Hand-over after the visit to the drone brand

The customer is a consumer brand that sells small indoor quadcopters and has them made under contract. Its pilots crash. Usually the frame breaks and a motor or two goes with it. They want a repair set: a 65 mm ducted whoop frame with two 0603 brushless motors fitted on one diagonal. The owner moves his two surviving motors, controller, camera and canopy across. They expect 20,000 sets a year.

What it must fit:
- Wheelbase 65 mm on the diagonal; 31 mm propellers with a 1.0 mm bore, running inside the ducts.
- The owner's motors: three M1.4 threads on a 6.6 mm circle.
- A controller with holes 25.5 to 26 mm square, turned 45 degrees, on M1.2 screws with rubber grommets.
- A one-cell stick battery, 11.4 mm wide and 6.0 to 6.5 mm thick. It goes in and out by hand and must stay put in a tumble.
- Three-way motor plugs at 1.25 mm pitch.

Targets:
- The set weighs no more than 8 g and packs into 90 x 90 x 22 mm, motor shafts included.
- Each motor pulls 13 g with its propeller. Supply is 3.7 V, 8.9 W lasting for the two together. A full cell at 4.35 V spins them to 65,000 rpm unloaded.
- Rotors balanced to G6.3, or the camera picture shakes.
- The finished craft weighs up to 30 g, with 4 g of camera and canopy on the controller's mounts. It must survive a 1.5 m drop onto a hard floor.
- Use is indoors, among dust and carpet fluff.

The maker is a contract manufacturer with sheet-metal, machining, moulding, casting, finishing, winding and electronics departments, a toolroom, and the usual suppliers of castings, springs, magnets, bearings, fasteners, adhesives and cable.

---

**What flight and crashes ask**

Lift is a small load. One motor pulls 13 g, or 0.13 N. Shared by three supports about 11 mm long, that is 0.5 N mm each. The crash is the real load: 30 g falling 1.5 m brings 0.030 x 9.81 x 1.5 = 0.44 J, on any corner. The frame should therefore bend and come back, not be stiff.

The motors must run at 65,000 rpm, so balance, air gap and bearings matter more there than strength.

**One moulding or a plate with guards**

A 1 mm carbon cross with 5 mm arms weighs about 1.0 g, four thin plastic ducts 1.7 g and eight small screws 0.3 g. That is 3.0 g before there is a battery holder or a controller post, and every joint can loosen. One injection moulding does it all for an estimated 3.1 g, and 20,000 a year carries the mould.

The material is polypropylene. At the same volume, polycarbonate would weigh about 4.1 g and bring the set to 7.9 g, at the limit. Polypropylene also bends far without cracking, though the thickest battery still leaves a set in the holder.

**Ducts that clear the propeller**

Neighbouring rotor axes stand 46 mm apart. A 32 mm bore leaves 0.5 mm round a 31 mm propeller. The wall is 0.7 mm, the thinnest that our moulding shop fills; 1.0 mm would add about 0.7 g over four ducts. The band is 6.5 mm high, with one degree of draft and a mouth that flares to a 34.6 mm lip. This stiffens the rim and makes the outline 80.6 mm. Upright bridges, 1.0 mm thick and 1.2 mm at the nose, tie neighbouring ducts together at the top.

**Why the spokes slope**

The motor is 8.6 mm tall to its cap, and its shaft ends 14.4 mm above the mounting face. On flat spokes at the lower edge of the duct, with their top at 11.4 mm, the shaft would end at 25.8 mm. That breaks the 22 mm limit and puts the propeller above the duct. So each spoke leaves the duct level and then falls at about 40 degrees to a seat at 4 mm. The shaft now ends at 18.4 mm, and the propeller's hub starts at 12.8 mm, inside the band.

Three spokes, 2.5 mm wide and 1.0 mm thick at the root, see less than 2 MPa from lift. The seat is 10 mm across and 1.4 mm thick, with a 4 mm opening for the lower end of the shaft.

**Holding the battery without a slide in the mould**

Only 11.4 mm is free between the lips of two ducts, while the battery channel with its rails is 13.8 mm wide. The battery therefore hangs under the ducts, on eight legs.

A closed tunnel would need a sliding core. Two straps over the battery and two stirrups under it, with 1.5 mm between them lengthwise, form in a mould that simply opens and shuts. Floors and straps are 6.0 mm apart. A 0.4 mm crown on each floor reduces that to 5.6 mm, so a battery from 6.0 to 6.5 mm has to spring the stirrups down by 0.4 to 0.9 mm in the middle, and friction is to hold it. The straps' edges and the stirrups' inner edges are ramped at 27 degrees, and the stirrups' outer edges are chamfered at 45, to lead the battery's nose in. I estimate 4 to 11 N of hold, to be tested.

**Posts for the controller**

Four posts stand 18.2 mm from the centre, which gives a 25.7 mm square. They are 2.2 mm across with 1.0 mm pilots, 4 mm deep, for M1.2 thread-forming screws. A low wall partly surrounds each grommet.

**Torque from a 9 mm motor**

For 0.13 N through a 31 mm disc, the ideal power is 1.1 W. At an assumed propeller efficiency of 40 per cent it is 2.8 W. I aim for 15,000 rpm per volt: 55,000 rpm at 3.7 V and 65,000 at 4.35 V. That speed constant means 0.64 mN m per ampere. At 1.2 A, with 0.35 ohm in the winding, the motor runs at 15,000 x (3.7 - 0.42) = 49,000 rpm, so the propeller needs about 0.54 mN m. Friction and iron take 0.14, which leaves 0.6 mN m. In bursts, 2.6 A gives 1.5 mN m.

The stator has nine teeth, 6.5 mm across and 2.8 mm long, inside twelve magnets with 0.2 mm of air between. Eight turns of 0.16 mm wire in two layers leave 0.08 mm between neighbouring coils at their inner ends, so there is no room for a third layer. The field alternates at 5.5 kHz, hence fourteen stamped sheets of 0.2 mm electrical steel, in the thin grade NO20. Eddy loss grows with thickness squared, and a 0.35 mm sheet such as M270-35A would triple it.

**Bearings that fit inside the stator**

A ball bearing with a 1 mm bore is 3 mm outside, as much as the whole bearing tube. A housing round it would eat the stator's yoke, which ends at 3.8 mm. Two oiled bronze bushes, 2 mm outside, fit in the 3 mm tube. The shaft rubs at 3.4 m/s at full speed.

The shaft is a plain ground pin. A washer under the bell carries its weight; a second washer and a pressed brass collar below keep it on, with 0.25 mm of end play. Magnets and stack are level, so the field centres the bell. I estimate 2 N per mm, which lets lift raise it 0.06 mm, clear of both washers.

**The bell**

The cap is turned aluminium, because a steel one would short the flux between magnets. Its five vents let air reach the winding. A 0.4 mm wall of mild steel closes the magnetic circuit outside. A free-cutting steel hub grips the shaft and gives a hard face to the washer.

G6.3 at 65,000 rpm allows 0.93 µm of offset, or about 1 mg mm on a 1.1 g rotor. Turning alone won't promise that, so the mouth of the ring has room for two dabs of balancing putty.

**Leads and plugs**

Three 30 AWG leads per motor leave over an inner spoke. A tongue on the aluminium motor base carries them: epoxy covers the soldered joints and beds the insulation, and a heat-shrink sleeve grips tongue and leads. The sleeve passes 0.5 mm under the bell. Both bundles run out under their ducts and end in loose plugs, one near the tail of the battery holder and one under the empty rear duct.

**Bought parts**

Magnets, shafts, bushes, washers, collars, wire, sleeves, plugs and screws are catalogue or supplier items.

**Assembly and repair**

1. Press the bushes into the base over one sizing pin.
2. Press the sheets together, coat, cure and wind the stack, and bond it on the tube.
3. Solder the leads to the winding, pot the joints, shrink the sleeve and crimp the plug's contacts on the leads.
4. Press the shaft and cap to the hub and the ring on the cap, bond the magnets and balance the bell.
5. Lay a washer on the upper bush and lower the bell into the bushes; add the second washer and the collar.
6. Set each motor on its seat and drive three M1.4 x 2.8 screws from below. They pass 1.4 mm of seat and end flush in 1.4 mm of thread. Then lead the plug and its wires under the duct.

The owner fits or changes a motor with three such screws.

**Check against the brief**

- Wheelbase, motor, controller and plug interfaces: met, with 65 mm on the diagonal, three 1.6 mm holes on a 6.6 mm circle for M1.4, posts on a 25.7 mm square for 25.5 to 26, and 1.25 mm plugs. The shaft is 1 mm for the propeller's 1.0 mm bore. The brand must still give the grommets' size, to check the 2.2 mm posts.
- Propeller inside the duct: 0.5 mm clear all round as drawn. The 1.6 mm screw holes can let a motor sit 0.1 mm off centre, and the moulding may warp, so free running is to be tested.
- Packing size: met, 80.6 x 80.6 x 18.4 mm in 90 x 90 x 22.
- Mass: met by estimate, 6.9 g of 8.
- 8.9 W lasting: not shown. The draw is right, 2 x 3.7 V x 1.2 A, but about 1.2 W in each motor turns to heat. Stator temperature is to be worked out and tested before release.
- 13 g pull and 65,000 rpm: to be tested; both rest on the estimated speed constant and propeller efficiency.
- Balance G6.3: to be tested on each bell.
- 4 g on the posts: met in flight. At full lift, 52 g on a 30 g craft, it weighs 0.07 N. Even all of that sideways on one post's top, 4.6 mm up, makes 0.3 MPa, and polypropylene yields near 30. The 1.5 m drop at 30 g is to be tested.
- Battery width: met for 11.4 mm, with 12 mm between rails and 11.6 mm at the stirrup floors.
- Battery thickness: not met as drawn at 6.5 mm, and to be tested once mended. A 6.5 mm battery must spring the 6.0 mm gap open near the stirrup walls too, where the floor is stiff. A wider gap alone won't do: at 6.6 mm, the 0.4 mm crown leaves 6.2 mm, and a 6.0 mm battery is loose. Before the frame is released for its mould, the holder must be redrawn to take the thickest battery at the walls and still grip the thinnest, with strain and hold worked out again. Hold in a tumble and ease of swapping are also to be tested.
- Dust and fluff: to be tested. The vents that cool the winding also let fluff in.

Weak spots still open:
- The thickest battery strains the stirrups, as drawn now, by an estimated 3.3 per cent and leaves a set of 0.14 mm. The thinnest is then held with about 3 N. The redrawn holder must cure both.
- The plug contacts are good for 1 A lasting. The rms current at 1.2 A is 0.98 A, so they have almost no margin, and bursts of 2.6 A bring about 2.1 A, above that rating. Either the supplier offers a stronger contact of this pattern, or the brand must agree to cap bursts near 1.2 A.
- Bushes wear sooner than ball bearings; their life is untested, and needs a running test before the motor is released.

design.py (build123d, millimetres) builds the pieces and their assembly, and ends with product, the parts list, where each made piece names the folder of its shop programs. Its other words: bodies: what moves as one, the first standing still; joins: how the copies of a body hold; joints: a tree, each at 0 in the pose drawn; cables: drawn only; order: each copy with the way it comes from, and how far; show: about six seconds of the product at work; part_of: the larger machine; yearly: how many are made in a year; spec: the ratings, loads, sizes and flows of such a product; drives: what moves each axis; tools: tool points with their payload; tolerances: datums, sizes and fits that matter, by piece.

FILE: design.py
"""65 mm ducted whoop frame with two 0603 brushless motors. The nose is at -y; the cradle's stirrups stand on z = 0."""
from math import asin, atan2, cos, degrees, hypot, radians, sin, sqrt, tan

from build123d import *


# Layout
WHEELBASE = 65
OFFSET = WHEELBASE / 2 / sqrt(2)  # of each rotor axis, along x and y
HEIGHT = 17  # to the top of the bridges
DRAFT = 1
RIB_DRAFT = 0.6
EDGE_ROUND = 0.3

# Ducts, for 31 mm propellers
DUCT_BORE = 32
DUCT_WALL = 0.7
DUCT_LOW = 10.3
DUCT_TOP = 16.8
LIP_D = 34.6
LIP_EDGE = 0.4  # height of the lip's outer edge
LIP_LAND = 0.3
LIP_ROUND = 0.2
FLARE_HEIGHT = 1.5

# Spokes and motor seats
SPOKES = 3
SPOKE_WIDTH = 2.5
SPOKE_THICK = 1
SPOKE_LOW = DUCT_LOW + 0.1
SPOKE_BEND = 1.5  # radius of both bends
SPOKE_KNEE = 14.5  # radius at which a spoke starts to fall
SPOKE_FOOT = 5.8  # radius at which it is level again
KNEE_SHIFT = 0.4  # how much further out the underside bends
SPOKE_BLEND = 1
EJECTOR_D = 1.3
EJECTOR_AT = 15.3
EJECTOR_DEPTH = 0.1
SEAT_EJECTOR_D, SEAT_EJECTOR_AT = 1.1, 3.8  # one on each side of each screw hole
SEAT_D = 10
SEAT_TOP = 4
SEAT_THICK = 1.4
SEAT_BLEND = 1.5
SEAT_OPENING = 4
NOTCH_WIDTH = 1.7
NOTCH_REACH = 3.5
MOUNT_CIRCLE = 6.6  # 0603 motor mount: three M1.4
MOUNT_HOLE = 1.6  # ISO 273 medium

# Bridges between the ducts
BRIDGE_THICK = 1
BRIDGE_HEIGHT = 4
BRIDGE_CROWN = 26.2
BRIDGE_END = (6.5, 25.6)
NOSE_THICK = 1.2
NOSE_HEIGHT = 4.3
NOSE_TIP = 28.7
NOSE_HALF_SPAN = 6.2
NOSE_ROUND = 0.8

# Controller posts: whoop board pattern, 25.7 mm square, turned 45 degrees
POST_AT = 18.2
POST_D = 2.2
POST_TOP = 15.7
POST_ROUND = 0.2
POST_PILOT = 1  # for M1.2 thread-forming screws
POST_PILOT_DEPTH = 4
PAD_D = 3.6
PAD_THICK = 0.8
GUARD_D = 7
GUARD_WALL = 0.8
GUARD_TOP = 13
NUB_D = 1.6  # the round ends of the guard wall
NUB_AT = (GUARD_D - GUARD_WALL) / 2
WEB_FOOT = GUARD_TOP - 0.2
WEB_THICK = 1.2
WEB_AT = 18.4
WEB_SILL = 0.3  # the webs run on across the pad as a low rib
WEB_KNEE = 6.1  # from the post, where a web reaches the lip
WEB_END = 7.5  # inside the duct's wall
RIB_TOP = DUCT_TOP - (LIP_ROUND + LIP_EDGE) / 2  # webs and legs run into the lip here
LUG_WIDTH = 2.9
LUG_TIP = 23.4

# Cradle for a 1S stick cell, 11.4 mm wide and 6 to 6.5 thick, which springs the crowned stirrups down and is held by friction
CHANNEL_WIDTH = 12
CHANNEL_HEIGHT = 6
STRAP_THICK = 0.7
STRAP_WIDTH = 2.1
STRAP_AT = 5.8
RAIL_TOP = CHANNEL_HEIGHT + 2 * STRAP_THICK
RAIL_HEIGHT = 2.2
RAIL_THICK = 0.9
RAIL_LENGTH = 27.2
STIRRUP_AT = 9.6
STIRRUP_WIDTH = 2.5
STIRRUP_DRAFT = 2.5
STIRRUP_ROUND = 1
CROWN, CROWN_SPAN = 0.4, 6  # in the middle of each stirrup's floor, it squeezes the thinnest cell by this much
RAMP = 27  # degrees, on the edges that the cell's nose meets
RAMP_LAND = 0.25  # left at a stirrup's inner edge
STRAP_RAMP = 0.3  # height
LEG_ANGLES = (32.5, 42)  # from x, about the duct's axis
LEG_THICK = 1.1
LEG_FOOT = 19.2  # radius from the duct's axis at which a leg's slope meets the rail's level
LEG_HEEL = 16.5  # radius of its back at the foot
LEG_ROUND = 1.6
LEG_BLEND = 0.3

# Motor, size 0603; heights are from its mounting face
EARS = 3
EAR_D = 2.4
EAR_ROUND = 0.2
FLANGE_THICK = 1.4
FLANGE_WAIST = 4.6
FLANGE_BLEND = 2
LEAD_EXIT = -180 / EARS  # the tongue that carries the leads lies midway between two ears
TONGUE_WIDTH, TONGUE_THICK = 3, 0.6
TONGUE_FROM, TONGUE_TO = 3.2, 5.5  # relieved underneath over this length, for the sleeve
TONGUE_ROUND, TONGUE_BLEND = 0.5, 0.8
NECK_D = 3.6
TUBE_D = 3
TUBE_FLAT = 1.4  # from the axis; it turns the stator's tails toward the tongue
BUSH_D = 2
BUSH_LENGTH = 1.5
BUSH_FLANGE_D = 2.6
BUSH_FLANGE = 0.25
BUSH_PLAY = 0.01  # at most; both bushes are pressed in over one sizing pin, which leaves them in line
PRESS = 0.01  # interference on the diameter
LEAD_IN = 0.1  # chamfer at press fits
SCREW_D = 1.4
SCREW_PITCH = 0.3
SCREW_LENGTH = SEAT_THICK + FLANGE_THICK  # one diameter of thread engages, and the tip ends flush in the ear
SCREW_HEAD_D = 2.5
SCREW_HEAD = 0.5
RECESS = (1.3, 0.3, 0.6)  # cross recess: span, width, depth

TEETH = 9
STATOR_D = 6.5
STATOR_PLAY = 0.05  # on the tube, for the retaining compound
STATOR_BORE = TUBE_D + STATOR_PLAY
STATOR_FLAT = TUBE_FLAT + STATOR_PLAY / 2
STATOR_LOW = 3.3
SHEETS = 14
SHEET = 0.2  # thin, as the field turns at 5.5 kHz
STACK = SHEETS * SHEET
STATOR_TOP = STATOR_LOW + STACK
YOKE_D = 3.8
TOOTH_WIDTH = 0.55
TOOTH_TIP = 0.4
SLOT_MOUTH = 0.5
SLOT_ROUND = 0.15
INTERLOCKS = 3  # half-sheared pegs at the roots of the teeth, which lock each sheet into the next
INTERLOCK_D, INTERLOCK_HEIGHT, INTERLOCK_AT = 0.3, 0.1, 1.85
COAT_SLOT, COAT_END = 0.05, 0.15  # epoxy in the slots, and on the end faces, where it covers the top sheet's pegs
COAT_BORE = NECK_D + 2 * COAT_SLOT  # masked, where the stack stands on the neck
WIRE_D = 0.18  # 0.16 copper with its enamel
COIL_LAYERS, LAYER_TURNS = 2, 4
COIL_FROM = 2  # radius
COIL_BUILD = COIL_LAYERS * WIRE_D
LINK_RING = (3.8, 4.6, 0.4)  # the wires from coil to coil: bore, diameter, height
TAIL_D = 0.3

BELL_D = 9
BELL_TOP = 8.6
BELL_LOW = 3
CAP_RIM = 0.9
CAP_SPIGOT = 0.8
CAP_LOW = BELL_TOP - CAP_RIM - CAP_SPIGOT
CAP_CHAMFER = 0.2
CAP_SKIRT = CAP_LOW - STATOR_TOP  # the spigot runs on under the cap, and its end stops the magnets
COMB_BORE, COMB_HEIGHT = 7.5, 0.4  # the teeth under the skirt, which space the magnets
RING_BORE = 8.2
RING_LENGTH = BELL_TOP - CAP_RIM - BELL_LOW
SPIGOT_D = RING_BORE + PRESS
SPIGOT_BAND = 0.01  # above that size, so that the ring is never loose
VENTS = 5
VENT_D = 1.7
VENT_CIRCLE = 5.7
VENT_CHAMFER = 0.15
POLES = 12
MAGNET_BORE = 6.9
MAGNET_WIDTH = 1.5
MAGNET_LENGTH = STACK  # level with the stack at both ends, so that the magnets don't load the thrust washers
MAGNET_LOW = CAP_LOW - CAP_SKIRT - MAGNET_LENGTH
BOND = 0.02  # glue line behind and beside a magnet
COMB_GAP = MAGNET_WIDTH + 2 * BOND
PUTTY_DABS, PUTTY_ARC = 2, 45  # in the mouth of the bell; degrees

SHAFT_D = 1  # seat for 31 mm propellers with a 1 mm bore
SHAFT_TOP = 14.4
SHAFT_LENGTH = 16
SHAFT_LOW = SHAFT_TOP - SHAFT_LENGTH
SHAFT_ROUND = 0.25
SHAFT_SEAT = SHAFT_D - 0.008  # bore of hub and collar, 0.002 to 0.008 tight
WASHER_D = 2.5  # DIN 433 for M1
WASHER_THICK = 0.3
WASHER_BORE = 1.1
HUB_D = 3
HUB_LOW = STATOR_TOP + BUSH_FLANGE + WASHER_THICK  # at rest the bell lies on the upper washer
HUB_FLANGE_D = 3.5  # the cap is pressed home on this flange
HUB_BOSS_D, HUB_BOSS = 1.7, 0.2
COLLAR_D, COLLAR_LENGTH = 2.2, 0.8  # pressed on flush with the shaft's end, it leaves 0.25 of end play

# Leads and plugs
LEAD_D = 0.8  # 30 AWG
LEAD_BED = 0.05  # of epoxy, between the leads and the tongue
LEAD_LEVEL = FLANGE_THICK + LEAD_BED + LEAD_D / 2
LEAD_SPACING = 0.9
SOLDER_D = 0.5  # the joints between winding and leads
SOLDER_FROM, SOLDER_TO = 2.4, 3.1
ANCHOR_HEIGHT, ANCHOR_BED = 1.1, 0.35  # over the joints, and along the tongue
SLEEVE_FROM, SLEEVE_TO = 3.7, 6.3
SLEEVE_WALL = 0.25
PLUG_PITCH = 1.25  # three-way 1.25 mm wire-to-board housing, Molex 51021 pattern
PLUG_BODY = (4.3, 2.5, 4)
PLUG_FLANGE = (5.5, 2.9, 1)
PLUG_CHAMFER = 0.15
PLUG_CAVITY = (0.9, 1.5, 3.6)
PLUG_SLIT = (0.4, 1)
PLUG_WINDOW = (0.7, 1, 2.2)  # width, length, place
PLUG_KEY = (0.5, 0.5)  # the ribs that key it: width, height
CONTACT_SHEET = 0.15
CONTACT_BARREL = 0.6  # from the back of the housing
CONTACT_LANCE = (0.5, 0.3, 0.7)  # width, height, length

BELL_ANGLES = (122, -72)
PLUG_POSES = [((2.3, 16.3, 2.6), (8, 30, 27)), ((17.2, 11, PLUG_FLANGE[1] / 2), (-90, -45, 180))]
LEAD_WAYS = [[(-18.6, 15.6, 7.2), (-16.2, 14.6, 8.9), (-13, 12.5, 7.7), (-11, 12.2, 4.4), (-6.7, 15.2, 2), (-2.6, 17.4, 1.4)],
             [(19.7, -16.7, 6.4), (21.9, -12, 8.4), (22.9, -7.6, 8.4), (23.2, -1.6, 6.8), (20.8, 2.6, 3), (19, 7.8, 1.2)]]
LEAD_TWISTS = (-1, -2.5)  # turns
LEAD_FAN = 0.3  # share of the length, at each end, over which the bundle opens
LEAD_STIFFNESS = (0.9, 1.3)  # how far a bundle keeps its heading out of the sleeve and into the plug
LEAD_POINTS = 36

CORNERS = [(sx, sy) for sx in (-1, 1) for sy in (-1, 1)]
LOW = (Align.CENTER, Align.CENTER, Align.MIN)
HIGH = (Align.CENTER, Align.CENTER, Align.MAX)


def lean(height, angle=DRAFT):
    return height * tan(radians(angle))


def polar(radius, angle):
    return radius * cos(radians(angle)), radius * sin(radians(angle))


def duct_place(sx, sy):
    """A duct's axis, turned so that its first spoke points outward along x."""
    return Location((sx * OFFSET, sy * OFFSET, 0), (0, 0, 90 - 90 * sx))


def corners_near(shape, radius, within=0.01):
    return [v for v in shape.vertices() if abs(hypot(v.X, v.Y) - radius) < within]


def spider():
    """Three spokes and the motor seat: a dished plate with three windows, which ends inside the duct's wall."""
    inner, seat_low, root_top = DUCT_BORE / 2, SEAT_TOP - SEAT_THICK, SPOKE_LOW + SPOKE_THICK
    with BuildPart() as part:
        with BuildSketch(Plane.XZ) as dish:
            Polygon((0, seat_low), (SPOKE_FOOT + KNEE_SHIFT, seat_low), (SPOKE_KNEE + KNEE_SHIFT, SPOKE_LOW), (LIP_D, SPOKE_LOW), (LIP_D, root_top),
                    (SPOKE_KNEE, root_top), (SPOKE_FOOT, SEAT_TOP), (0, SEAT_TOP), align=None)
            fillet(dish.vertices().filter_by_position(Axis.X, SPOKE_FOOT, inner), SPOKE_BEND)
        revolve(axis=Axis.Z)
        with BuildSketch() as windows:
            Circle(inner + DUCT_WALL / 4)
            Circle(SEAT_D / 2, mode=Mode.SUBTRACT)
            with PolarLocations(0, SPOKES):
                Rectangle(LIP_D, SPOKE_WIDTH, align=(Align.MIN, Align.CENTER), mode=Mode.SUBTRACT)
            fillet(corners_near(windows, SEAT_D / 2), SEAT_BLEND)
            fillet(corners_near(windows, inner + DUCT_WALL / 4), SPOKE_BLEND)
        extrude(amount=HEIGHT, mode=Mode.SUBTRACT)
        fillet([edge for edge in part.edges(Select.NEW) if abs((edge % 0.5).Z) < 0.99], EDGE_ROUND)
        Cylinder(inner + DUCT_WALL * 0.8, HEIGHT, align=LOW, mode=Mode.INTERSECT)
        with BuildSketch():
            Circle(SEAT_OPENING / 2)
            with PolarLocations(NOTCH_REACH / 2, SPOKES):
                SlotOverall(NOTCH_REACH, NOTCH_WIDTH)
            with PolarLocations(MOUNT_CIRCLE / 2, EARS, 180):
                Circle(MOUNT_HOLE / 2)
        extrude(amount=HEIGHT, mode=Mode.SUBTRACT)
        with Locations((0, 0, root_top)), PolarLocations(EJECTOR_AT, SPOKES):
            Cylinder(EJECTOR_D / 2, 2 * EJECTOR_DEPTH, mode=Mode.SUBTRACT)
        with Locations((0, 0, SEAT_TOP)), PolarLocations(SEAT_EJECTOR_AT, 2 * EARS, 90 / EARS):
            Cylinder(SEAT_EJECTOR_D / 2, 2 * EJECTOR_DEPTH, mode=Mode.SUBTRACT)
    return part.part


def duct():
    """A band with a flared mouth, round its spokes and motor seat."""
    inner, outer, lip, throat = DUCT_BORE / 2, DUCT_BORE / 2 + DUCT_WALL, LIP_D / 2, DUCT_TOP - FLARE_HEIGHT
    flare = lean(throat - DUCT_LOW)
    with BuildPart() as part:
        with BuildSketch(Plane.XZ) as section:
            with BuildLine():
                for radius, end in ((inner, (lip - LIP_LAND, DUCT_TOP)), (outer, (lip, DUCT_TOP - LIP_EDGE))):
                    wall = Line((radius, DUCT_LOW), (radius + flare, throat))
                    TangentArc(wall @ 1, end, tangent=wall % 1)
                Polyline((lip, DUCT_TOP - LIP_EDGE), (lip, DUCT_TOP), (lip - LIP_LAND, DUCT_TOP))
                Line((inner, DUCT_LOW), (outer, DUCT_LOW))
            make_face()
            fillet(section.vertices().sort_by_distance((lip, DUCT_TOP))[0], LIP_ROUND)
        revolve(axis=Axis.Z)
        add(spider())
    return part.part


def duct_room():
    """The bore and the inner half of the wall: ribs that run into a duct end here."""
    with BuildPart() as room:
        with BuildSketch(Plane.XZ):
            Polygon((0, DUCT_LOW), (DUCT_BORE / 2 + DUCT_WALL / 2, DUCT_LOW), (DUCT_BORE / 2 + DUCT_WALL * 0.75, DUCT_TOP - FLARE_HEIGHT),
                    (LIP_D / 2 - LIP_LAND / 2, DUCT_TOP - LIP_EDGE / 2), (LIP_D / 2 - LIP_LAND / 2, DUCT_TOP), (0, DUCT_TOP), align=None)
        revolve(axis=Axis.Z)
    return room.part


def rib_section(plane, top, low, thick):
    """The section of an upright rib, which narrows downward."""
    foot = thick / 2 - lean(top - low, RIB_DRAFT)
    with BuildSketch(plane) as section:
        Polygon((-foot, low), (foot, low), (thick / 2, top), (-thick / 2, top), align=None)
    return section.sketch


def bridge(pointed):
    """The strip that ties two ducts together, on the +y side: bowed, or pointed for the nose."""
    with BuildPart() as part:
        with BuildSketch(Plane.XY.offset(HEIGHT)):
            with BuildLine(mode=Mode.PRIVATE) as middle:
                if pointed:
                    x, y = NOSE_HALF_SPAN, NOSE_TIP - NOSE_HALF_SPAN
                    FilletPolyline((-x, y), (0, NOSE_TIP), (x, y), radius=NOSE_ROUND)
                else:
                    x, y = BRIDGE_END
                    ThreePointArc((-x, y), (0, BRIDGE_CROWN), (x, y))
            SlotArc(middle.wire(), NOSE_THICK if pointed else BRIDGE_THICK)
        extrude(amount=NOSE_HEIGHT if pointed else BRIDGE_HEIGHT, dir=(0, 0, -1), taper=RIB_DRAFT)
        fillet(part.edges().group_by(Axis.Z)[-1], EDGE_ROUND)
    return part.part


def post(with_lug):
    """A controller post on the +y side, with its pad, guard wall and two webs."""
    floor = DUCT_LOW + PAD_THICK
    with BuildPart() as part:
        # Webs, which fall from the lips to the guard wall
        extrude(rib_section(Plane.YZ.shift_origin((0, WEB_AT, 0)), RIB_TOP, DUCT_LOW, WEB_THICK), amount=WEB_END, both=True)
        with BuildSketch(Plane.XZ):
            side = [(NUB_AT, floor + WEB_SILL), (NUB_AT, WEB_FOOT), (WEB_KNEE, RIB_TOP), (WEB_KNEE, HEIGHT)]
            Polygon(*side, *[(-x, z) for x, z in side[::-1]], align=None)
        extrude(amount=WHEELBASE, both=True, mode=Mode.SUBTRACT)
        with Locations((-OFFSET, OFFSET), (OFFSET, OFFSET)):
            add(duct_room(), mode=Mode.SUBTRACT)
        # Guard wall round the grommet
        with BuildSketch(Plane.XY.offset(DUCT_LOW)):
            with Locations((0, POST_AT)):
                Circle(GUARD_D / 2)
                Circle(GUARD_D / 2 - GUARD_WALL, mode=Mode.SUBTRACT)
            with Locations((0, WEB_AT)):
                Rectangle(GUARD_D, GUARD_D, align=(Align.CENTER, Align.MAX), mode=Mode.SUBTRACT)
            with Locations((-NUB_AT, WEB_AT), (NUB_AT, WEB_AT)):
                Circle(NUB_D / 2)
            if with_lug:
                Rectangle(LUG_WIDTH, WHEELBASE, mode=Mode.SUBTRACT)
        extrude(amount=GUARD_TOP - DUCT_LOW)
        # Pad, and the canopy lug of the side posts
        with BuildSketch(Plane.XY.offset(DUCT_LOW)):
            with Locations((0, POST_AT)):
                Circle(NUB_AT)
                Rectangle(GUARD_D, GUARD_D, align=(Align.CENTER, Align.MAX), mode=Mode.SUBTRACT)
                Circle(PAD_D / 2)
            if with_lug:
                with Locations((0, (POST_AT + LUG_TIP) / 2)):
                    SlotOverall(LUG_TIP - POST_AT, LUG_WIDTH, rotation=90)
        extrude(amount=PAD_THICK)
        # Post with its pilot hole
        with BuildSketch(Plane.XZ.offset(-POST_AT)) as half:
            Polygon((0, DUCT_LOW), (POST_D / 2 + 2 * POST_ROUND, DUCT_LOW), (POST_D / 2 + 2 * POST_ROUND, floor), (POST_D / 2, floor),
                    (POST_D / 2 - lean(POST_TOP - floor, RIB_DRAFT), POST_TOP), (0, POST_TOP), align=None)
            fillet([half.vertices().sort_by_distance((POST_D / 2, z))[0] for z in (floor, POST_TOP)], POST_ROUND)
        revolve(axis=Axis((0, POST_AT, 0), (0, 0, 1)))
        with Locations((0, POST_AT, POST_TOP)):
            Cone(POST_PILOT / 2 - lean(POST_PILOT_DEPTH, RIB_DRAFT), POST_PILOT / 2, POST_PILOT_DEPTH, align=HIGH, mode=Mode.SUBTRACT)
    return part.part


def leg(angle):
    """A leg from a duct's wall down to the rail, along +x from the duct's axis."""
    low = RAIL_TOP - RAIL_HEIGHT
    reach = (OFFSET - (CHANNEL_WIDTH + RAIL_THICK) / 2) / cos(radians(angle))
    with BuildPart() as part:
        with BuildSketch(Plane.XZ) as side:
            Polygon((LEG_HEEL, low), (reach, low), (reach, RAIL_TOP), (LEG_FOOT, RAIL_TOP), (LIP_D / 2, RIB_TOP),
                    (DUCT_BORE / 2, RIB_TOP), (DUCT_BORE / 2, DUCT_LOW + DUCT_WALL), (DUCT_BORE / 2 + DUCT_WALL / 2, DUCT_LOW), align=None)
            fillet(side.vertices().sort_by_distance((LEG_HEEL, low))[0], LEG_ROUND)
            fillet(side.vertices().sort_by_distance((LEG_FOOT, RAIL_TOP))[0], LEG_BLEND)
        extrude(amount=LEG_THICK, both=True)
        extrude(rib_section(Plane.YZ, RIB_TOP, low, LEG_THICK), amount=reach, mode=Mode.INTERSECT)
        add(duct_room(), mode=Mode.SUBTRACT)
    return part.part


def stirrup():
    """A U under the rails, which carries the cell. Its floor is crowned, with a long ramp on the inner side (-y) and a chamfer on the outer."""
    rail_low, edge, crest = RAIL_TOP - RAIL_HEIGHT, STIRRUP_WIDTH / 2, STRAP_THICK + CROWN
    with BuildPart() as part:
        with BuildSketch(Plane.XZ) as hoop:
            corners = [(half - lean(rail_low - z, STIRRUP_DRAFT), z) for half, z in (
                (CHANNEL_WIDTH / 2 + RAIL_THICK, 0), (CHANNEL_WIDTH / 2 + RAIL_THICK, rail_low), (CHANNEL_WIDTH / 2, rail_low), (CHANNEL_WIDTH / 2, STRAP_THICK))]
            Polygon(*corners, *[(-x, z) for x, z in corners[::-1]], align=None)
            fillet(hoop.vertices().group_by(Axis.Y)[1], STIRRUP_ROUND - STRAP_THICK)
            fillet(hoop.vertices().group_by(Axis.Y)[0], STIRRUP_ROUND)
            with BuildLine():
                crown = ThreePointArc((-CROWN_SPAN / 2, STRAP_THICK), (0, crest), (CROWN_SPAN / 2, STRAP_THICK))
                Line(crown @ 1, crown @ 0)
            make_face()
        extrude(amount=STIRRUP_WIDTH, both=True)
        extrude(rib_section(Plane.YZ, rail_low, 0, STIRRUP_WIDTH), amount=CHANNEL_WIDTH, both=True, mode=Mode.INTERSECT)
        with BuildSketch(Plane.YZ):
            Polygon((-edge, RAMP_LAND), (edge, RAMP_LAND + lean(STIRRUP_WIDTH, RAMP)), (-edge, rail_low), align=None)
            Polygon((edge, crest - edge / 2), (edge, crest + edge / 2), (0, crest + edge / 2), align=None)
        extrude(amount=corners[-1][0] - (STIRRUP_ROUND - STRAP_THICK), both=True, mode=Mode.SUBTRACT)
    return part.part


def cradle():
    """Two rails, with straps over the cell and stirrups under it, staggered for a mould without slides."""
    edge, under = STRAP_WIDTH / 2, RAIL_TOP - STRAP_THICK
    with BuildPart() as part:
        with PolarLocations(0, 2), Locations((0, STIRRUP_AT)):
            add(stirrup())
        with Locations((0, 0, RAIL_TOP)), GridLocations(CHANNEL_WIDTH + RAIL_THICK, 0, 2, 1):
            Box(RAIL_THICK, RAIL_LENGTH, RAIL_HEIGHT, align=HIGH)
        # Straps, rounded into the rails, with a ramp under each edge
        with Locations((0, 0, RAIL_TOP)), GridLocations(0, 2 * STRAP_AT, 1, 2):
            Box(CHANNEL_WIDTH, STRAP_WIDTH, STRAP_THICK, align=HIGH)
        fillet(part.edges().filter_by(Axis.Y).filter_by(lambda line: abs(line.center().Z - under) < 0.01), EDGE_ROUND)
        with BuildSketch(Plane.YZ), GridLocations(2 * STRAP_AT, 0, 2, 1):
            for side in (-1, 1):
                Polygon((side * (edge - lean(STRAP_RAMP, 90 - RAMP)), under), (side * edge, under), (side * edge, under + STRAP_RAMP), align=None)
        extrude(amount=CHANNEL_WIDTH / 2 - EDGE_ROUND, both=True, mode=Mode.SUBTRACT)
    return part.part


def make_frame():
    """One moulding: four ducts, four bridges, four posts, eight legs and the cradle."""
    with BuildPart() as frame:
        with Locations(*[duct_place(*corner) for corner in CORNERS]):
            add(duct())
        with PolarLocations(0, 3, -90, 270):
            add(bridge(pointed=False))
        add(bridge(pointed=True), rotation=(0, 0, 180))
        with PolarLocations(0, 2):
            add(post(with_lug=False))
        with PolarLocations(0, 2, 90):
            add(post(with_lug=True))
        for angle in LEG_ANGLES:
            with Locations(*[Location((sx * OFFSET, sy * OFFSET, 0), (0, 0, 90 + 90 * sx + sx * sy * angle)) for sx, sy in CORNERS]):
                add(leg(angle))
        add(cradle())
    return frame.part


def tongue_outline():
    """Along +x, with a round blend into the ear on each side."""
    ear_x, ear_y = polar(MOUNT_CIRCLE / 2, -LEAD_EXIT)
    y = TONGUE_WIDTH / 2 + TONGUE_BLEND
    x = ear_x + sqrt((EAR_D / 2 + TONGUE_BLEND) ** 2 - (ear_y - y) ** 2)
    with BuildSketch() as tongue:
        Polygon((0, 0), (ear_x, -ear_y), (x, -y), (x, y), (ear_x, ear_y), align=None)
        with Locations((x, -y), (x, y)):
            Circle(TONGUE_BLEND, mode=Mode.SUBTRACT)
        RectangleRounded(TONGUE_TO, TONGUE_WIDTH, TONGUE_ROUND, align=(Align.MIN, Align.CENTER))
    return tongue.sketch


def flange_outline():
    """Three tapped ears, blended into the waist, and the tongue for the leads."""
    with BuildSketch() as outline:
        Circle(FLANGE_WAIST / 2)
        with PolarLocations(MOUNT_CIRCLE / 4, EARS):
            SlotCenterToCenter(MOUNT_CIRCLE / 2, EAR_D)
        fillet(corners_near(outline, FLANGE_WAIST / 2), FLANGE_BLEND)
        add(tongue_outline(), rotation=LEAD_EXIT)
    return outline.sketch


def make_motor_base():
    """The flange carries a neck that the stator stands on, and a tube with a flat, for both bushes."""
    corner = (Align.MIN, Align.CENTER, Align.MIN)
    with BuildPart() as base:
        extrude(flange_outline(), amount=FLANGE_THICK)
        fillet(base.edges().group_by(Axis.Z)[-1], EAR_ROUND)
        Cylinder(NECK_D / 2, STATOR_LOW, align=LOW)
        Cylinder(TUBE_D / 2, STATOR_TOP, align=LOW)
        chamfer(base.edges().group_by(Axis.Z)[-1], LEAD_IN)
        Cylinder(BUSH_D / 2, STATOR_TOP, align=LOW, mode=Mode.SUBTRACT)
        chamfer(base.edges().filter_by(GeomType.CIRCLE).filter_by(lambda e: abs(e.radius - BUSH_D / 2) < 0.01), LEAD_IN)
        with Locations((0, 0, STATOR_LOW)), PolarLocations(TUBE_FLAT, 1, LEAD_EXIT):
            Box(TUBE_D, TUBE_D, STACK, align=corner, mode=Mode.SUBTRACT)
        with PolarLocations(TONGUE_FROM, 1, LEAD_EXIT):
            Box(TONGUE_TO, 2 * TONGUE_WIDTH, FLANGE_THICK - TONGUE_THICK, align=corner, mode=Mode.SUBTRACT)
        with PolarLocations(MOUNT_CIRCLE / 2, EARS):
            Cylinder(SCREW_D / 2, FLANGE_THICK, align=LOW, mode=Mode.SUBTRACT)
    return base.part


def make_bush():
    """The flange stands on z = 0, the barrel points to -z."""
    with BuildPart() as bush:
        Cylinder((BUSH_D + PRESS) / 2, BUSH_LENGTH, align=HIGH)
        chamfer(bush.edges().group_by(Axis.Z)[0], LEAD_IN)
        Cylinder(BUSH_FLANGE_D / 2, BUSH_FLANGE, align=LOW)
        Cylinder((SHAFT_D + BUSH_PLAY) / 2, 3 * BUSH_LENGTH, mode=Mode.SUBTRACT)
    return bush.part


def slot_corners():
    """One winding slot with its mouth, centred on +x: each corner with its radius."""
    half, tip = 180 / TEETH, STATOR_D / 2 - TOOTH_TIP
    flank = [polar(radius, half - degrees(asin(TOOTH_WIDTH / 2 / radius))) for radius in (YOKE_D / 2, tip)]
    side = [(*flank[0], SLOT_ROUND), (*flank[1], SLOT_ROUND), (tip, SLOT_MOUTH / 2, 0), (STATOR_D / 2 + SHEET, SLOT_MOUTH / 2, 0)]
    return [(x, -y, radius) for x, y, radius in side] + side[::-1]


def stator_slot():
    with BuildSketch() as slot:
        Polygon(*[corner[:2] for corner in slot_corners()], align=None)
        fillet([slot.vertices().sort_by_distance((x, y))[0] for x, y, radius in slot_corners() if radius], SLOT_ROUND)
    return slot.sketch


def stator_bore():
    with BuildSketch() as bore:
        Circle(STATOR_BORE / 2)
        split(bisect_by=Plane.YZ.offset(STATOR_FLAT), keep=Keep.BOTTOM)
    return bore.sketch


def interlocks():
    """Where the pegs lie: under every third tooth, clear of the flat."""
    return PolarLocations(INTERLOCK_AT, INTERLOCKS, 360 / TEETH)


def make_lamination():
    """Nine teeth round a bore with a flat toward +x; each peg on top leaves a pit underneath."""
    with BuildPart() as sheet:
        with BuildSketch():
            Circle(STATOR_D / 2)
            add(stator_bore(), mode=Mode.SUBTRACT)
            with PolarLocations(0, TEETH, 180 / TEETH):
                add(stator_slot(), mode=Mode.SUBTRACT)
        extrude(amount=SHEET)
        with interlocks():
            Cylinder((INTERLOCK_D + PRESS) / 2, SHEET + INTERLOCK_HEIGHT, align=LOW)
            Cylinder(INTERLOCK_D / 2, INTERLOCK_HEIGHT, align=LOW, mode=Mode.SUBTRACT)
    return sheet.part


def make_stator_coat():
    """The epoxy that lines the slots and covers both ends of the stack; bore, seat and pole faces stay bare."""
    with BuildSketch() as lined:
        offset(stator_slot(), amount=-COAT_SLOT)
    with BuildPart() as coat:
        with BuildSketch(Plane.XY.offset(STATOR_LOW - COAT_END)):
            Circle(STATOR_D / 2)
            with PolarLocations(0, TEETH, 180 / TEETH):
                add(lined.sketch, mode=Mode.SUBTRACT)
        extrude(amount=STACK + 2 * COAT_END)
        with BuildSketch(Plane.XY.offset(STATOR_LOW)):
            Circle(STATOR_D / 2)
            with PolarLocations(0, TEETH, 180 / TEETH):
                add(stator_slot(), mode=Mode.SUBTRACT)
        extrude(amount=STACK, mode=Mode.SUBTRACT)
        Cylinder(COAT_BORE / 2, BELL_TOP, align=LOW, mode=Mode.SUBTRACT)
        with Locations((0, 0, STATOR_TOP)), interlocks():
            Cylinder((INTERLOCK_D + PRESS) / 2, INTERLOCK_HEIGHT, align=LOW, mode=Mode.SUBTRACT)
    return coat.part


def make_winding():
    """Nine coils on the coated teeth, the wires that link them, and three tails along +x with their soldered joints."""
    wide, high = TOOTH_WIDTH + 2 * COAT_SLOT, STACK + 2 * COAT_END
    link_bore, link_d, link_height = LINK_RING
    with BuildPart() as coil:
        with BuildSketch(Plane.YZ.offset(COIL_FROM).shift_origin((COIL_FROM, 0, STATOR_LOW + STACK / 2))):
            RectangleRounded(wide + 2 * COIL_BUILD, high + 2 * COIL_BUILD, COIL_BUILD)
            Rectangle(wide, high, mode=Mode.SUBTRACT)
        extrude(amount=LAYER_TURNS * WIRE_D)
    with BuildPart() as winding:
        with PolarLocations(0, TEETH):
            add(coil.part)
        link_top = STATOR_LOW - COAT_END - WIRE_D
        with BuildSketch(Plane.XY.offset(link_top)):
            Circle(link_d / 2)
            Circle(link_bore / 2, mode=Mode.SUBTRACT)
        extrude(amount=-link_height)
        for phase in (-1, 0, 1):
            y = phase * LEAD_SPACING
            x = sqrt(((link_bore + link_d) / 4) ** 2 - y ** 2)
            with BuildLine(Plane.XZ.offset(-y)) as path:
                FilletPolyline((x, link_top - link_height / 2), (x, LEAD_LEVEL), (SOLDER_TO, LEAD_LEVEL), radius=TAIL_D * 0.8)
            tail = path.wire()
            with BuildSketch(Plane(tail @ 0, z_dir=tail % 0)):
                Circle(TAIL_D / 2)
            sweep(path=tail)
            with BuildSketch(Plane(tail @ 1, z_dir=tail % 1)):
                Circle(SOLDER_D / 2)
            extrude(amount=SOLDER_FROM - SOLDER_TO)
    return winding.part


def make_lead_anchor():
    """Epoxy on the tongue: a bead that keeps the soldered joints apart, and a bed that bonds the insulated leads as far as the tongue's end."""
    with BuildPart() as anchor:
        with Locations((SLEEVE_FROM / 2, 0, FLANGE_THICK)):
            Box(SLEEVE_FROM, TONGUE_WIDTH, ANCHOR_HEIGHT, align=LOW)
        fillet(anchor.edges().filter_by(Axis.X).group_by(Axis.Z)[-1], EDGE_ROUND)
        with BuildSketch(Plane.XY.offset(FLANGE_THICK)):
            RectangleRounded(TONGUE_TO, TONGUE_WIDTH, TONGUE_ROUND, align=(Align.MIN, Align.CENTER))
        extrude(amount=ANCHOR_BED)
        Cylinder(NECK_D / 2, STATOR_LOW, align=LOW, mode=Mode.SUBTRACT)
        with BuildSketch(Plane.YZ.offset(SOLDER_TO)):
            with Locations((0, LEAD_LEVEL)), GridLocations(LEAD_SPACING, 0, 3, 1):
                Circle(LEAD_D / 2)
        extrude(amount=TONGUE_TO, mode=Mode.SUBTRACT)
        add(make_winding(), mode=Mode.SUBTRACT)
    return anchor.part


def sleeve_section(x, wall):
    """Round tongue and leads as far as the tongue reaches, and round the leads alone beyond it; wall 0 is the inside."""
    with BuildSketch(Plane.YZ.offset(x)) as section:
        low = FLANGE_THICK - TONGUE_THICK if x <= TONGUE_TO else LEAD_LEVEL - LEAD_D / 2
        width = TONGUE_WIDTH if x <= TONGUE_TO else 2 * LEAD_SPACING + LEAD_D
        with Locations((0, low - wall)):
            Rectangle(width + 2 * wall, LEAD_LEVEL + LEAD_D / 2 - low + 2 * wall, align=(Align.CENTER, Align.MIN))
        fillet(section.vertices().group_by(Axis.Y)[-1], LEAD_D / 2 + wall)
        if wall:
            fillet(section.vertices().group_by(Axis.Y)[0], wall)
    return section.sketch


def make_lead_sleeve():
    """Shrunk round the tongue and the three leads, which it binds together; it lies along +x."""
    with BuildPart() as sleeve:
        extrude(sleeve_section(SLEEVE_FROM, SLEEVE_WALL), amount=TONGUE_TO - SLEEVE_FROM)
        loft([sleeve_section(TONGUE_TO, SLEEVE_WALL), sleeve_section(SLEEVE_TO, SLEEVE_WALL)])
        extrude(sleeve_section(SLEEVE_FROM, 0), amount=TONGUE_TO - SLEEVE_FROM, mode=Mode.SUBTRACT)
        extrude(sleeve_section(SLEEVE_TO, 0), amount=TONGUE_TO - SLEEVE_TO, mode=Mode.SUBTRACT)
    return sleeve.part


def make_bell_cap():
    """The underside, on z = 0, seats on the hub's flange; the ring is pressed over the spigot, whose skirt stops the magnets and whose comb spaces them."""
    with BuildPart() as cap:
        with Locations((0, 0, CAP_SPIGOT)):
            Cylinder(BELL_D / 2, CAP_RIM, align=LOW)
            chamfer(cap.edges().group_by(Axis.Z)[-1], CAP_CHAMFER)
            Cylinder(SPIGOT_D / 2, CAP_SPIGOT + CAP_SKIRT + COMB_HEIGHT, align=HIGH)
            chamfer(cap.edges().group_by(Axis.Z)[0], LEAD_IN)
        Cylinder(COMB_BORE / 2, CAP_SKIRT + COMB_HEIGHT, align=HIGH, mode=Mode.SUBTRACT)
        with BuildSketch(Plane.XY.offset(-CAP_SKIRT)):
            with PolarLocations(COMB_BORE / 2, POLES):
                Rectangle(COMB_GAP, COMB_GAP)
        extrude(amount=-COMB_HEIGHT, mode=Mode.SUBTRACT)
        with Locations((0, 0, CAP_SPIGOT + CAP_RIM)):
            Hole(HUB_D / 2)
            with PolarLocations(VENT_CIRCLE / 2, VENTS):
                CounterSinkHole(VENT_D / 2, VENT_D / 2 + VENT_CHAMFER, counter_sink_angle=90)
        chamfer(cap.edges().filter_by(GeomType.CIRCLE).filter_by(lambda e: abs(e.radius - HUB_D / 2) < 0.01).sort_by(Axis.Z)[0], LEAD_IN)
    return cap.part


def make_bell_hub():
    """Pressed on the shaft; its flange stands on z = 0, runs on the thrust washer and stops the cap."""
    with BuildPart() as hub:
        Cylinder(HUB_FLANGE_D / 2, CAP_LOW - HUB_LOW, align=LOW)
        Cylinder((HUB_D + PRESS) / 2, BELL_TOP - HUB_LOW, align=LOW)
        chamfer(hub.edges().group_by(Axis.Z)[-1], LEAD_IN)
        Cylinder(HUB_BOSS_D / 2, BELL_TOP - HUB_LOW + HUB_BOSS, align=LOW)
        chamfer(hub.edges().group_by(Axis.Z)[-1], LEAD_IN)
        Hole(SHAFT_SEAT / 2)
        chamfer(hub.edges().group_by(Axis.Z)[-1].sort_by(SortBy.RADIUS)[0], LEAD_IN / 2)
    return hub.part


def make_rotor_ring():
    with BuildPart() as ring:
        with BuildSketch():
            Circle(BELL_D / 2)
            Circle(RING_BORE / 2, mode=Mode.SUBTRACT)
        extrude(amount=RING_LENGTH)
    return ring.part


def make_magnet():
    """An arc segment with parallel sides, on +x of the motor's axis."""
    with BuildPart() as magnet:
        with BuildSketch():
            Circle(RING_BORE / 2 - BOND)
            Circle(MAGNET_BORE / 2, mode=Mode.SUBTRACT)
            Rectangle(BELL_D, MAGNET_WIDTH, align=(Align.MIN, Align.CENTER), mode=Mode.INTERSECT)
        extrude(amount=MAGNET_LENGTH)
    return magnet.part


def make_balancing_putty():
    """A dab in the mouth of the ring, against the ends of the magnets."""
    with BuildPart() as dab:
        with BuildSketch(Plane.XZ):
            Polygon((RING_BORE / 2, BELL_LOW), (RING_BORE / 2, MAGNET_LOW), (MAGNET_BORE / 2, MAGNET_LOW), (COMB_BORE / 2, BELL_LOW), align=None)
        revolve(axis=Axis.Z, revolution_arc=PUTTY_ARC)
    return dab.part


def make_shaft():
    """A plain ground pin with rounded ends, standing on z = 0."""
    with BuildPart() as shaft:
        Cylinder(SHAFT_D / 2, SHAFT_LENGTH, align=LOW)
        fillet(shaft.edges().group_by(Axis.Z)[-1], SHAFT_ROUND)
        fillet(shaft.edges().group_by(Axis.Z)[0], LEAD_IN)
    return shaft.part


def make_thrust_washer():
    with BuildPart() as washer:
        with BuildSketch():
            Circle(WASHER_D / 2)
            Circle(WASHER_BORE / 2, mode=Mode.SUBTRACT)
        extrude(amount=WASHER_THICK)
    return washer.part


def make_shaft_collar():
    """Pressed on under the lower washer, it ends the bell's lift and keeps the bell on."""
    with BuildPart() as collar:
        Cylinder(COLLAR_D / 2, COLLAR_LENGTH, align=LOW)
        Hole(SHAFT_SEAT / 2)
        chamfer(collar.edges().filter_by(GeomType.CIRCLE), LEAD_IN / 2)
    return collar.part


def make_motor_screw():
    """The head stands on z = 0, the thread points to -z."""
    span, width, depth = RECESS
    with BuildPart() as screw:
        Cylinder(SCREW_HEAD_D / 2, SCREW_HEAD, align=LOW)
        fillet(screw.edges().group_by(Axis.Z)[-1], SCREW_HEAD / 2)
        Cylinder(SCREW_D / 2, SCREW_LENGTH, align=HIGH)
        chamfer(screw.edges().group_by(Axis.Z)[0], SCREW_PITCH / 2)
        for plane in (Plane.XZ, Plane.YZ):
            with BuildSketch(plane):
                Polygon((-span / 2, SCREW_HEAD), (-width, SCREW_HEAD - depth), (width, SCREW_HEAD - depth), (span / 2, SCREW_HEAD), align=None)
            extrude(amount=width / 2, both=True, mode=Mode.SUBTRACT)
    return screw.part


def make_plug_housing():
    """The leads enter at z = 0; the mating face looks along +z."""
    width, thick, length = PLUG_BODY
    with BuildPart() as plug:
        Box(*PLUG_BODY, align=LOW)
        chamfer(plug.edges().group_by(Axis.Z)[-1], PLUG_CHAMFER)
        Box(*PLUG_FLANGE, align=LOW)
        with Locations((0, thick / 2, 0)), GridLocations(width - 2 * PLUG_KEY[0], 0, 2, 1):
            Box(PLUG_KEY[0], 2 * PLUG_KEY[1], length - PLUG_KEY[1], align=LOW)
        with GridLocations(PLUG_PITCH, 0, 3, 1):
            Box(*PLUG_CAVITY, align=LOW, mode=Mode.SUBTRACT)
            Box(*PLUG_SLIT, length, align=LOW, mode=Mode.SUBTRACT)
            with Locations((0, -thick / 2, PLUG_WINDOW[2])):
                Box(PLUG_WINDOW[0], thick / 2, PLUG_WINDOW[1], mode=Mode.SUBTRACT)
    return plug.part


def make_plug_contact():
    """A box socket in front of a barrel that is crimped on the lead; its lance springs into the housing's window."""
    width, height, length = PLUG_CAVITY
    lance_width, lance_height, lance_length = CONTACT_LANCE
    catch = PLUG_WINDOW[2] - PLUG_WINDOW[1] / 2
    with BuildPart() as contact:
        with BuildSketch(Plane.XY.offset(length / 2)):
            Rectangle(width, height)
            Rectangle(width - 2 * CONTACT_SHEET, height - 2 * CONTACT_SHEET, mode=Mode.SUBTRACT)
        extrude(amount=length / 2)
        with Locations((0, 0, length / 2)):
            Box(width, height, CONTACT_SHEET, align=HIGH)
            Cylinder(LEAD_D / 2, length / 2 - CONTACT_BARREL, align=HIGH)
        with BuildSketch(Plane.YZ):
            Polygon((-height / 2, catch), (-height / 2, catch + lance_length), (-height / 2 - lance_height, catch), align=None)
        extrude(amount=lance_width / 2, both=True)
    return contact.part


MOTORS = [Location((-OFFSET, OFFSET, SEAT_TOP)), Location((OFFSET, -OFFSET, SEAT_TOP), (0, 0, 180))]
STATORS = [motor * Rot(Z=LEAD_EXIT) for motor in MOTORS]
BELLS = [motor * Rot(Z=angle) for motor, angle in zip(MOTORS, BELL_ANGLES)]
PLUGS = [Location(place, turn) for place, turn in PLUG_POSES]


def lead(stator, plug, way, turns, phase):
    """Points along one of three leads that leave the sleeve side by side, twist together and fan out into the plug."""
    start, end = Plane(stator * Pos(SLEEVE_TO, 0, LEAD_LEVEL)), Plane(plug)
    middle = Spline(start.origin, *way, end.origin, tangents=(start.x_dir, end.z_dir), tangent_scalars=LEAD_STIFFNESS)
    level = lambda t: Vector(0, 0, 1).cross(middle % t).normalized()
    twist = 360 * turns + degrees(atan2(end.x_dir.dot(end.z_dir.cross(level(1))), end.x_dir.dot(level(1))))

    def spot(t):
        closed = sin(radians(90 * min(1, t / LEAD_FAN, (1 - t) / LEAD_FAN))) ** 2
        spacing = (LEAD_SPACING if t < 0.5 else PLUG_PITCH) * (1 - closed) + LEAD_D * closed
        wide, high = polar(spacing, 60 * closed)
        across = level(t).rotate(Axis((0, 0, 0), middle % t), twist * t * t * (3 - 2 * t))
        return middle @ t + across * wide * phase + (middle % t).cross(across) * high * (2 / 3 - abs(phase))

    run = [spot(k / LEAD_POINTS) for k in range(LEAD_POINTS + 1)]
    points = [run[0] - start.x_dir * (SLEEVE_TO - SOLDER_TO), *run, run[-1] + end.z_dir * CONTACT_BARREL]
    ways = [start.x_dir] * 2 + [(b - a).normalized() for a, b in zip(run, run[2:])] + [end.z_dir] * 2
    return [["frame", [round(v, 2) for v in point], [round(v, 3) for v in ahead]] for point, ahead in zip(points, ways)]


def copies(piece, motor, count=1):
    """The names of one motor's copies of a piece."""
    return [f"{piece}-{motor * count + k + 1}" for k in range(count)]


def magnets(m):
    return copies("Rotor magnet N", m, POLES // 2) + copies("Rotor magnet S", m, POLES // 2)


def motor_joins(m):
    (base,), (coat,), (winding,), (anchor,), (sleeve,), (cap,), (hub,), (ring,), (shaft,), (collar,) = (copies(piece, m) for piece in (
        "Motor base", "Stator coat", "Stator winding", "Lead anchor", "Lead sleeve", "Bell cap", "Bell hub", "Rotor ring", "Motor shaft", "Shaft collar"))
    sheets = copies("Stator lamination", m, SHEETS)
    return [*[[bush, base, "press"] for bush in copies("Bush", m, 2)],
            *[[sheet, base, "glue"] for sheet in sheets],
            *[[upper, lower, "press"] for lower, upper in zip(sheets, sheets[1:])],
            *[[coat, sheet, "glue"] for sheet in sheets],
            [winding, coat, "tie"], [anchor, base, "glue"], [anchor, winding, "glue"], [sleeve, base, "glue"],
            [hub, shaft, "press"], [cap, hub, "press"], [ring, cap, "press"], [collar, shaft, "press"],
            *[[magnet, seat, "glue"] for magnet in magnets(m) for seat in (ring, cap)],
            *[[dab, ring, "glue"] for dab in copies("Balancing putty", m, PUTTY_DABS)]]


def motor_steps(m):
    """Stator, bell and motor are built on the bench; the motor is then screwed to its seat."""
    up, down = [0, 0, 1], [0, 0, -1]
    bushes, washers, sheets = copies("Bush", m, 2), copies("Thrust washer", m, 2), copies("Stator lamination", m, SHEETS)
    stator, bell, motor = (f"{group} {m + 1}" for group in ("stator", "bell", "motor"))
    outward = Plane(STATORS[m]).x_dir
    return [
        {"group": motor, "steps": [
            {"put": copies("Motor base", m)},
            {"put": bushes[:1], "from": up, "travel": 4},
            {"put": bushes[1:], "from": down, "travel": 4},
            # The sheets are pressed together peg into pit as they leave the die; the stack is coated and cured before it is wound
            {"group": stator, "steps": [
                {"put": sheets[:1]},
                *[{"put": [sheet], "from": up, "travel": 4} for sheet in sheets[1:]],
                {"put": copies("Stator coat", m), "in_place": "poured"},
                {"put": copies("Stator winding", m), "in_place": "wound"}]},
            {"put": ["@" + stator], "from": up, "travel": 8},
            {"put": copies("Lead anchor", m), "in_place": "poured"},
            {"put": copies("Lead sleeve", m), "from": list(outward), "travel": 4},
            {"group": bell, "steps": [
                {"put": copies("Bell hub", m)},
                # The press has a depth stop, which leaves the propeller's seat standing out
                {"put": copies("Motor shaft", m), "from": up, "travel": 12},
                # Cap and ring are each pressed home on a shoulder, with retaining compound
                {"put": copies("Bell cap", m), "from": up, "travel": 10},
                {"put": copies("Rotor ring", m), "from": down, "travel": 12},
                {"put": copies("Rotor magnet N", m, POLES // 2), "from": down, "travel": 12},
                {"put": copies("Rotor magnet S", m, POLES // 2), "from": down, "travel": 12},
                # Balancing to G6.3 (1 mg mm): the machine gives the angles of the two dabs, which lie opposite on a true bell
                {"put": copies("Balancing putty", m, PUTTY_DABS), "in_place": "poured"}]},
            {"put": washers[:1], "from": up, "travel": 4},
            {"put": ["@" + bell], "from": up, "travel": 12},
            {"put": washers[1:], "from": down, "travel": 4},
            {"put": copies("Shaft collar", m), "from": down, "travel": 4}]},
        {"put": ["@" + motor], "from": up, "travel": 20},
        {"put": copies("Motor screw", m, EARS), "from": down, "travel": 8},
        # The plug is crimped to the leads on the bench, and is led under the duct with them
        {"put": copies("Plug housing", m) + copies("Plug contact", m, 3), "from": down, "travel": 8},
    ]

if __name__ == "__main__":
    frame, base, bush, lamination, winding = make_frame(), make_motor_base(), make_bush(), make_lamination(), make_winding()
    cap, ring, magnet, shaft, washer = make_bell_cap(), make_rotor_ring(), make_magnet(), make_shaft(), make_thrust_washer()
    collar, screw, sleeve, housing, contact = make_shaft_collar(), make_motor_screw(), make_lead_sleeve(), make_plug_housing(), make_plug_contact()
    coat, anchor, hub, putty = make_stator_coat(), make_lead_anchor(), make_bell_hub(), make_balancing_putty()
    assembly = Compound(children=[
        Location((0, 0, 0)) * frame,  # Frame-1
        *[motor * base for motor in MOTORS],  # Motor base
        *[motor * end * bush for motor in MOTORS for end in (Pos(Z=STATOR_TOP), Rot(X=180))],  # Bush
        *[stator * Pos(Z=STATOR_LOW + k * SHEET) * lamination for stator in STATORS for k in range(SHEETS)],  # Stator lamination
        *[stator * coat for stator in STATORS],  # Stator coat
        *[stator * winding for stator in STATORS],  # Stator winding
        *[stator * anchor for stator in STATORS],  # Lead anchor
        *[stator * sleeve for stator in STATORS],  # Lead sleeve
        *[bell * Pos(Z=CAP_LOW) * cap for bell in BELLS],  # Bell cap
        *[bell * Pos(Z=HUB_LOW) * hub for bell in BELLS],  # Bell hub
        *[bell * Pos(Z=BELL_LOW) * ring for bell in BELLS],  # Rotor ring
        *[bell * Rot(Z=k * 360 / POLES) * Pos(Z=MAGNET_LOW) * magnet for bell in BELLS for k in range(0, POLES, 2)],  # Rotor magnet N
        *[bell * Rot(Z=k * 360 / POLES) * Pos(Z=MAGNET_LOW) * magnet for bell in BELLS for k in range(1, POLES, 2)],  # Rotor magnet S
        *[bell * Rot(Z=k * 360 / PUTTY_DABS) * putty for bell in BELLS for k in range(PUTTY_DABS)],  # Balancing putty
        *[bell * Pos(Z=SHAFT_LOW) * shaft for bell in BELLS],  # Motor shaft
        *[bell * Pos(Z=z) * washer for bell in BELLS for z in (HUB_LOW - WASHER_THICK, SHAFT_LOW + COLLAR_LENGTH)],  # Thrust washer
        *[bell * Pos(Z=SHAFT_LOW) * collar for bell in BELLS],  # Shaft collar
        *[motor * Pos(*polar(MOUNT_CIRCLE / 2, k * 360 / EARS), -SEAT_THICK) * Rot(X=180) * screw for motor in MOTORS for k in range(EARS)],  # Motor screw
        *[plug * housing for plug in PLUGS],  # Plug housing
        *[plug * Pos(X=k * PLUG_PITCH) * contact for plug in PLUGS for k in (-1, 0, 1)],  # Plug contact
    ])

ROTORS = ("rear left rotor", "front right rotor")
MAGNET = "arc magnet N52H, 8.16 x 6.9 x 2.8, 1.5 wide, nickel plated, magnetised radially"
PLUG = "plug, 3 ways, 1.25 mm pitch, with crimp contacts for 30 AWG (Molex 51021 pattern)"

product = {
    "name": "65 mm brushless whoop drone frame with two 0603 motors",
    "yearly": 20000,
    "part_of": "65 mm whoop quadcopter",
    "pieces": {
        "Frame": {"folder": "frame", "material": "PP", "finish": "#efe4e8 plastic"},
        "Motor base": {"folder": "motor_base", "material": "aluminium 6061-T6", "finish": "#c8102e anodised", "threads": [
            {"male": False, "d": SCREW_D, "pitch": SCREW_PITCH, "from": [*at, 0], "to": [*at, FLANGE_THICK]}
            for at in (polar(MOUNT_CIRCLE / 2, k * 360 / EARS) for k in range(EARS))]},
        "Stator lamination": {"folder": "stator_lamination", "material": "electrical steel NO20", "finish": "steel"},
        "Bell cap": {"folder": "bell_cap", "material": "aluminium 6061-T6", "finish": "#c8102e anodised"},
        "Bell hub": {"folder": "bell_hub", "material": "free-cutting steel 11SMnPb30", "finish": "blackened steel"},
        "Rotor ring": {"folder": "rotor_ring", "material": "mild steel S235", "finish": "blackened steel"},
        "Motor shaft": {"bought": "ground pin 1 h3 x 16, stainless steel 420 hardened to 52 HRC, Ra 0.1", "material": "stainless steel 420", "finish": "stainless steel", "grams": 0.096},
        "Shaft collar": {"bought": "press-on brass collar for 1 mm motor shafts, 2.2 x 0.8", "material": "brass", "finish": "brass", "grams": 0.02},
        "Bush": {"bought": "sintered bronze flanged bush 1 x 2 x 1.5, oiled; outside 2.007 to 2.01, bore 1.004 to 1.007 as fitted", "material": "sintered bronze", "finish": "bronze", "grams": 0.03},
        "Thrust washer": {"bought": "washer DIN 433, 1.1 x 2.5 x 0.3, hardened to 300 HV", "material": "steel", "finish": "steel", "grams": 0.009},
        "Rotor magnet N": {"bought": MAGNET + ", north pole inside", "material": "NdFeB", "finish": "nickel", "grams": 0.02},
        "Rotor magnet S": {"bought": MAGNET + ", south pole inside, marked", "material": "NdFeB", "finish": "nickel", "grams": 0.02},
        "Balancing putty": {"bought": "two-part epoxy balancing putty", "material": "epoxy", "finish": "#2f5fb0 plastic", "grams": 0.001},
        "Stator coat": {"bought": "insulating epoxy resin for dip-coating stators, class F", "material": "epoxy", "finish": "#2f6b45 plastic", "grams": 0.014},
        "Stator winding": {"bought": "enamelled copper wire 0.16, class H, wound 8 turns a tooth in star: three phases, 15000 KV, 3.7 V", "material": "copper", "finish": "copper", "grams": 0.12},
        "Lead anchor": {"bought": "two-part epoxy adhesive, black", "material": "epoxy", "finish": "#2b2629 plastic", "grams": 0.007},
        "Lead sleeve": {"bought": "adhesive-lined heat-shrink tube 3.2 mm", "material": "polyolefin", "finish": "#3d3438 plastic", "grams": 0.01},
        "Motor screw": {"bought": "micro screw M1.4 x 2.8, JCIS 10-70 pan head 2.5 x 0.5, cross recess, with thread lock", "material": "steel", "finish": "nickel", "grams": 0.04,
                        "threads": [{"male": True, "d": SCREW_D, "pitch": SCREW_PITCH, "from": [0, 0, 0], "to": [0, 0, -SCREW_LENGTH]}]},
        "Plug housing": {"bought": PLUG, "material": "PA6", "finish": "#fbf3ea plastic", "grams": 0.04},
        "Plug contact": {"bought": PLUG, "material": "phosphor bronze", "finish": "tin", "grams": 0.01},
    },
    "bodies": {"frame": ["Frame-1"], **{rotor: [
        *copies("Bell cap", m), *copies("Bell hub", m), *copies("Rotor ring", m), *magnets(m), *copies("Balancing putty", m, PUTTY_DABS),
        *copies("Motor shaft", m), *copies("Thrust washer", m, 2), *copies("Shaft collar", m)] for m, rotor in enumerate(ROTORS)}},
    "joins": motor_joins(0) + motor_joins(1),
    "joints": [{"name": rotor, "type": "hinge", "on": "frame", "moves": rotor, "at": list(motor.position), "axis": [0, 0, 1]}
               for rotor, motor in zip(ROTORS, MOTORS)],
    "tolerances": {
        "Motor base": {"features": [{"at": [0, 0, STATOR_LOW], "d": BUSH_D, "size": "H5"}]},
        "Bell hub": {"features": [{"at": [(HUB_D + PRESS) / 2, 0, CAP_RIM], "size": [-0.005, 0.002]}, {"at": [0, 0, CAP_RIM], "d": SHAFT_SEAT, "size": [0, 0.004]}]},
        "Bell cap": {"features": [{"at": [HUB_D / 2, 0, CAP_SPIGOT], "size": "H5"}, {"at": [SPIGOT_D / 2, 0, CAP_SPIGOT / 2], "size": [0, SPIGOT_BAND]}]},
        "Rotor ring": {"features": [{"at": [RING_BORE / 2, 0, RING_LENGTH / 2], "size": "H6"}]}},
    # 15,000 rpm a volt: 55,000 rpm unloaded at 3.7 V, and 0.64 mN m an ampere in the air gap, of which iron and bushes take 0.14 mN m.
    # The shaft gives 0.6 mN m at 1.2 A (0.5 W lost in the 0.35 ohm winding, 0.6 W in the iron), and 1.5 mN m at 2.6 A.
    "drives": [{"joint": rotor, "by": copies("Stator winding", m) + copies("Rotor ring", m), "rated": 0.0006, "peak": 0.0015, "speed": 330000}
               for m, rotor in enumerate(ROTORS)],
    "tools": [{"on": "Frame-1", "at": [0, -POST_AT, POST_TOP], "payload_kg": 0.004}],
    # Supply: the quadcopter's 1S cell (3.7 V, 4.35 V full) through its controller's 5 A three-phase drives; neither is fitted.
    # Rear left motor: phases U, V, W by the three black leads from Plug housing-1; 1.2 A lasting (1 A rms in each contact), 2.6 A in bursts.
    # Front right motor: the same by the three red leads from Plug housing-2. Commutation is sensorless; there is no brake.
    "cables": [{"d": LEAD_D, "finish": finish, "through": lead(stator, plug, way, turns, phase)}
               for stator, plug, way, turns, finish in zip(STATORS, PLUGS, LEAD_WAYS, LEAD_TWISTS, ("black rubber", "#ff4a38 plastic"))
               for phase in (-1, 0, 1)],
    "order": [{"put": ["Frame-1"]}, *motor_steps(0), *motor_steps(1)],
    "show": [{"move": {ROTORS[0]: 360}, "seconds": 1.5},
             {"move": {ROTORS[1]: 360}, "seconds": 1.5},
             {"move": {rotor: 2160 for rotor in ROTORS}, "seconds": 3, "steady": True}],
    # A full cell gives 65,000 rpm; a propeller, once fitted, pulls 13 g
    "spec": {"grams": 6.9, "size": [80.6, 80.6, None], "volts": 3.7, "watts": 8.9, "rpm": 65000, "drop_mm": 1500,
             "loads": [{"on": shaft, "newtons": 0.13, "way": [0, 0, 1]} for shaft in copies("Motor shaft", 0, len(MOTORS))]},
}
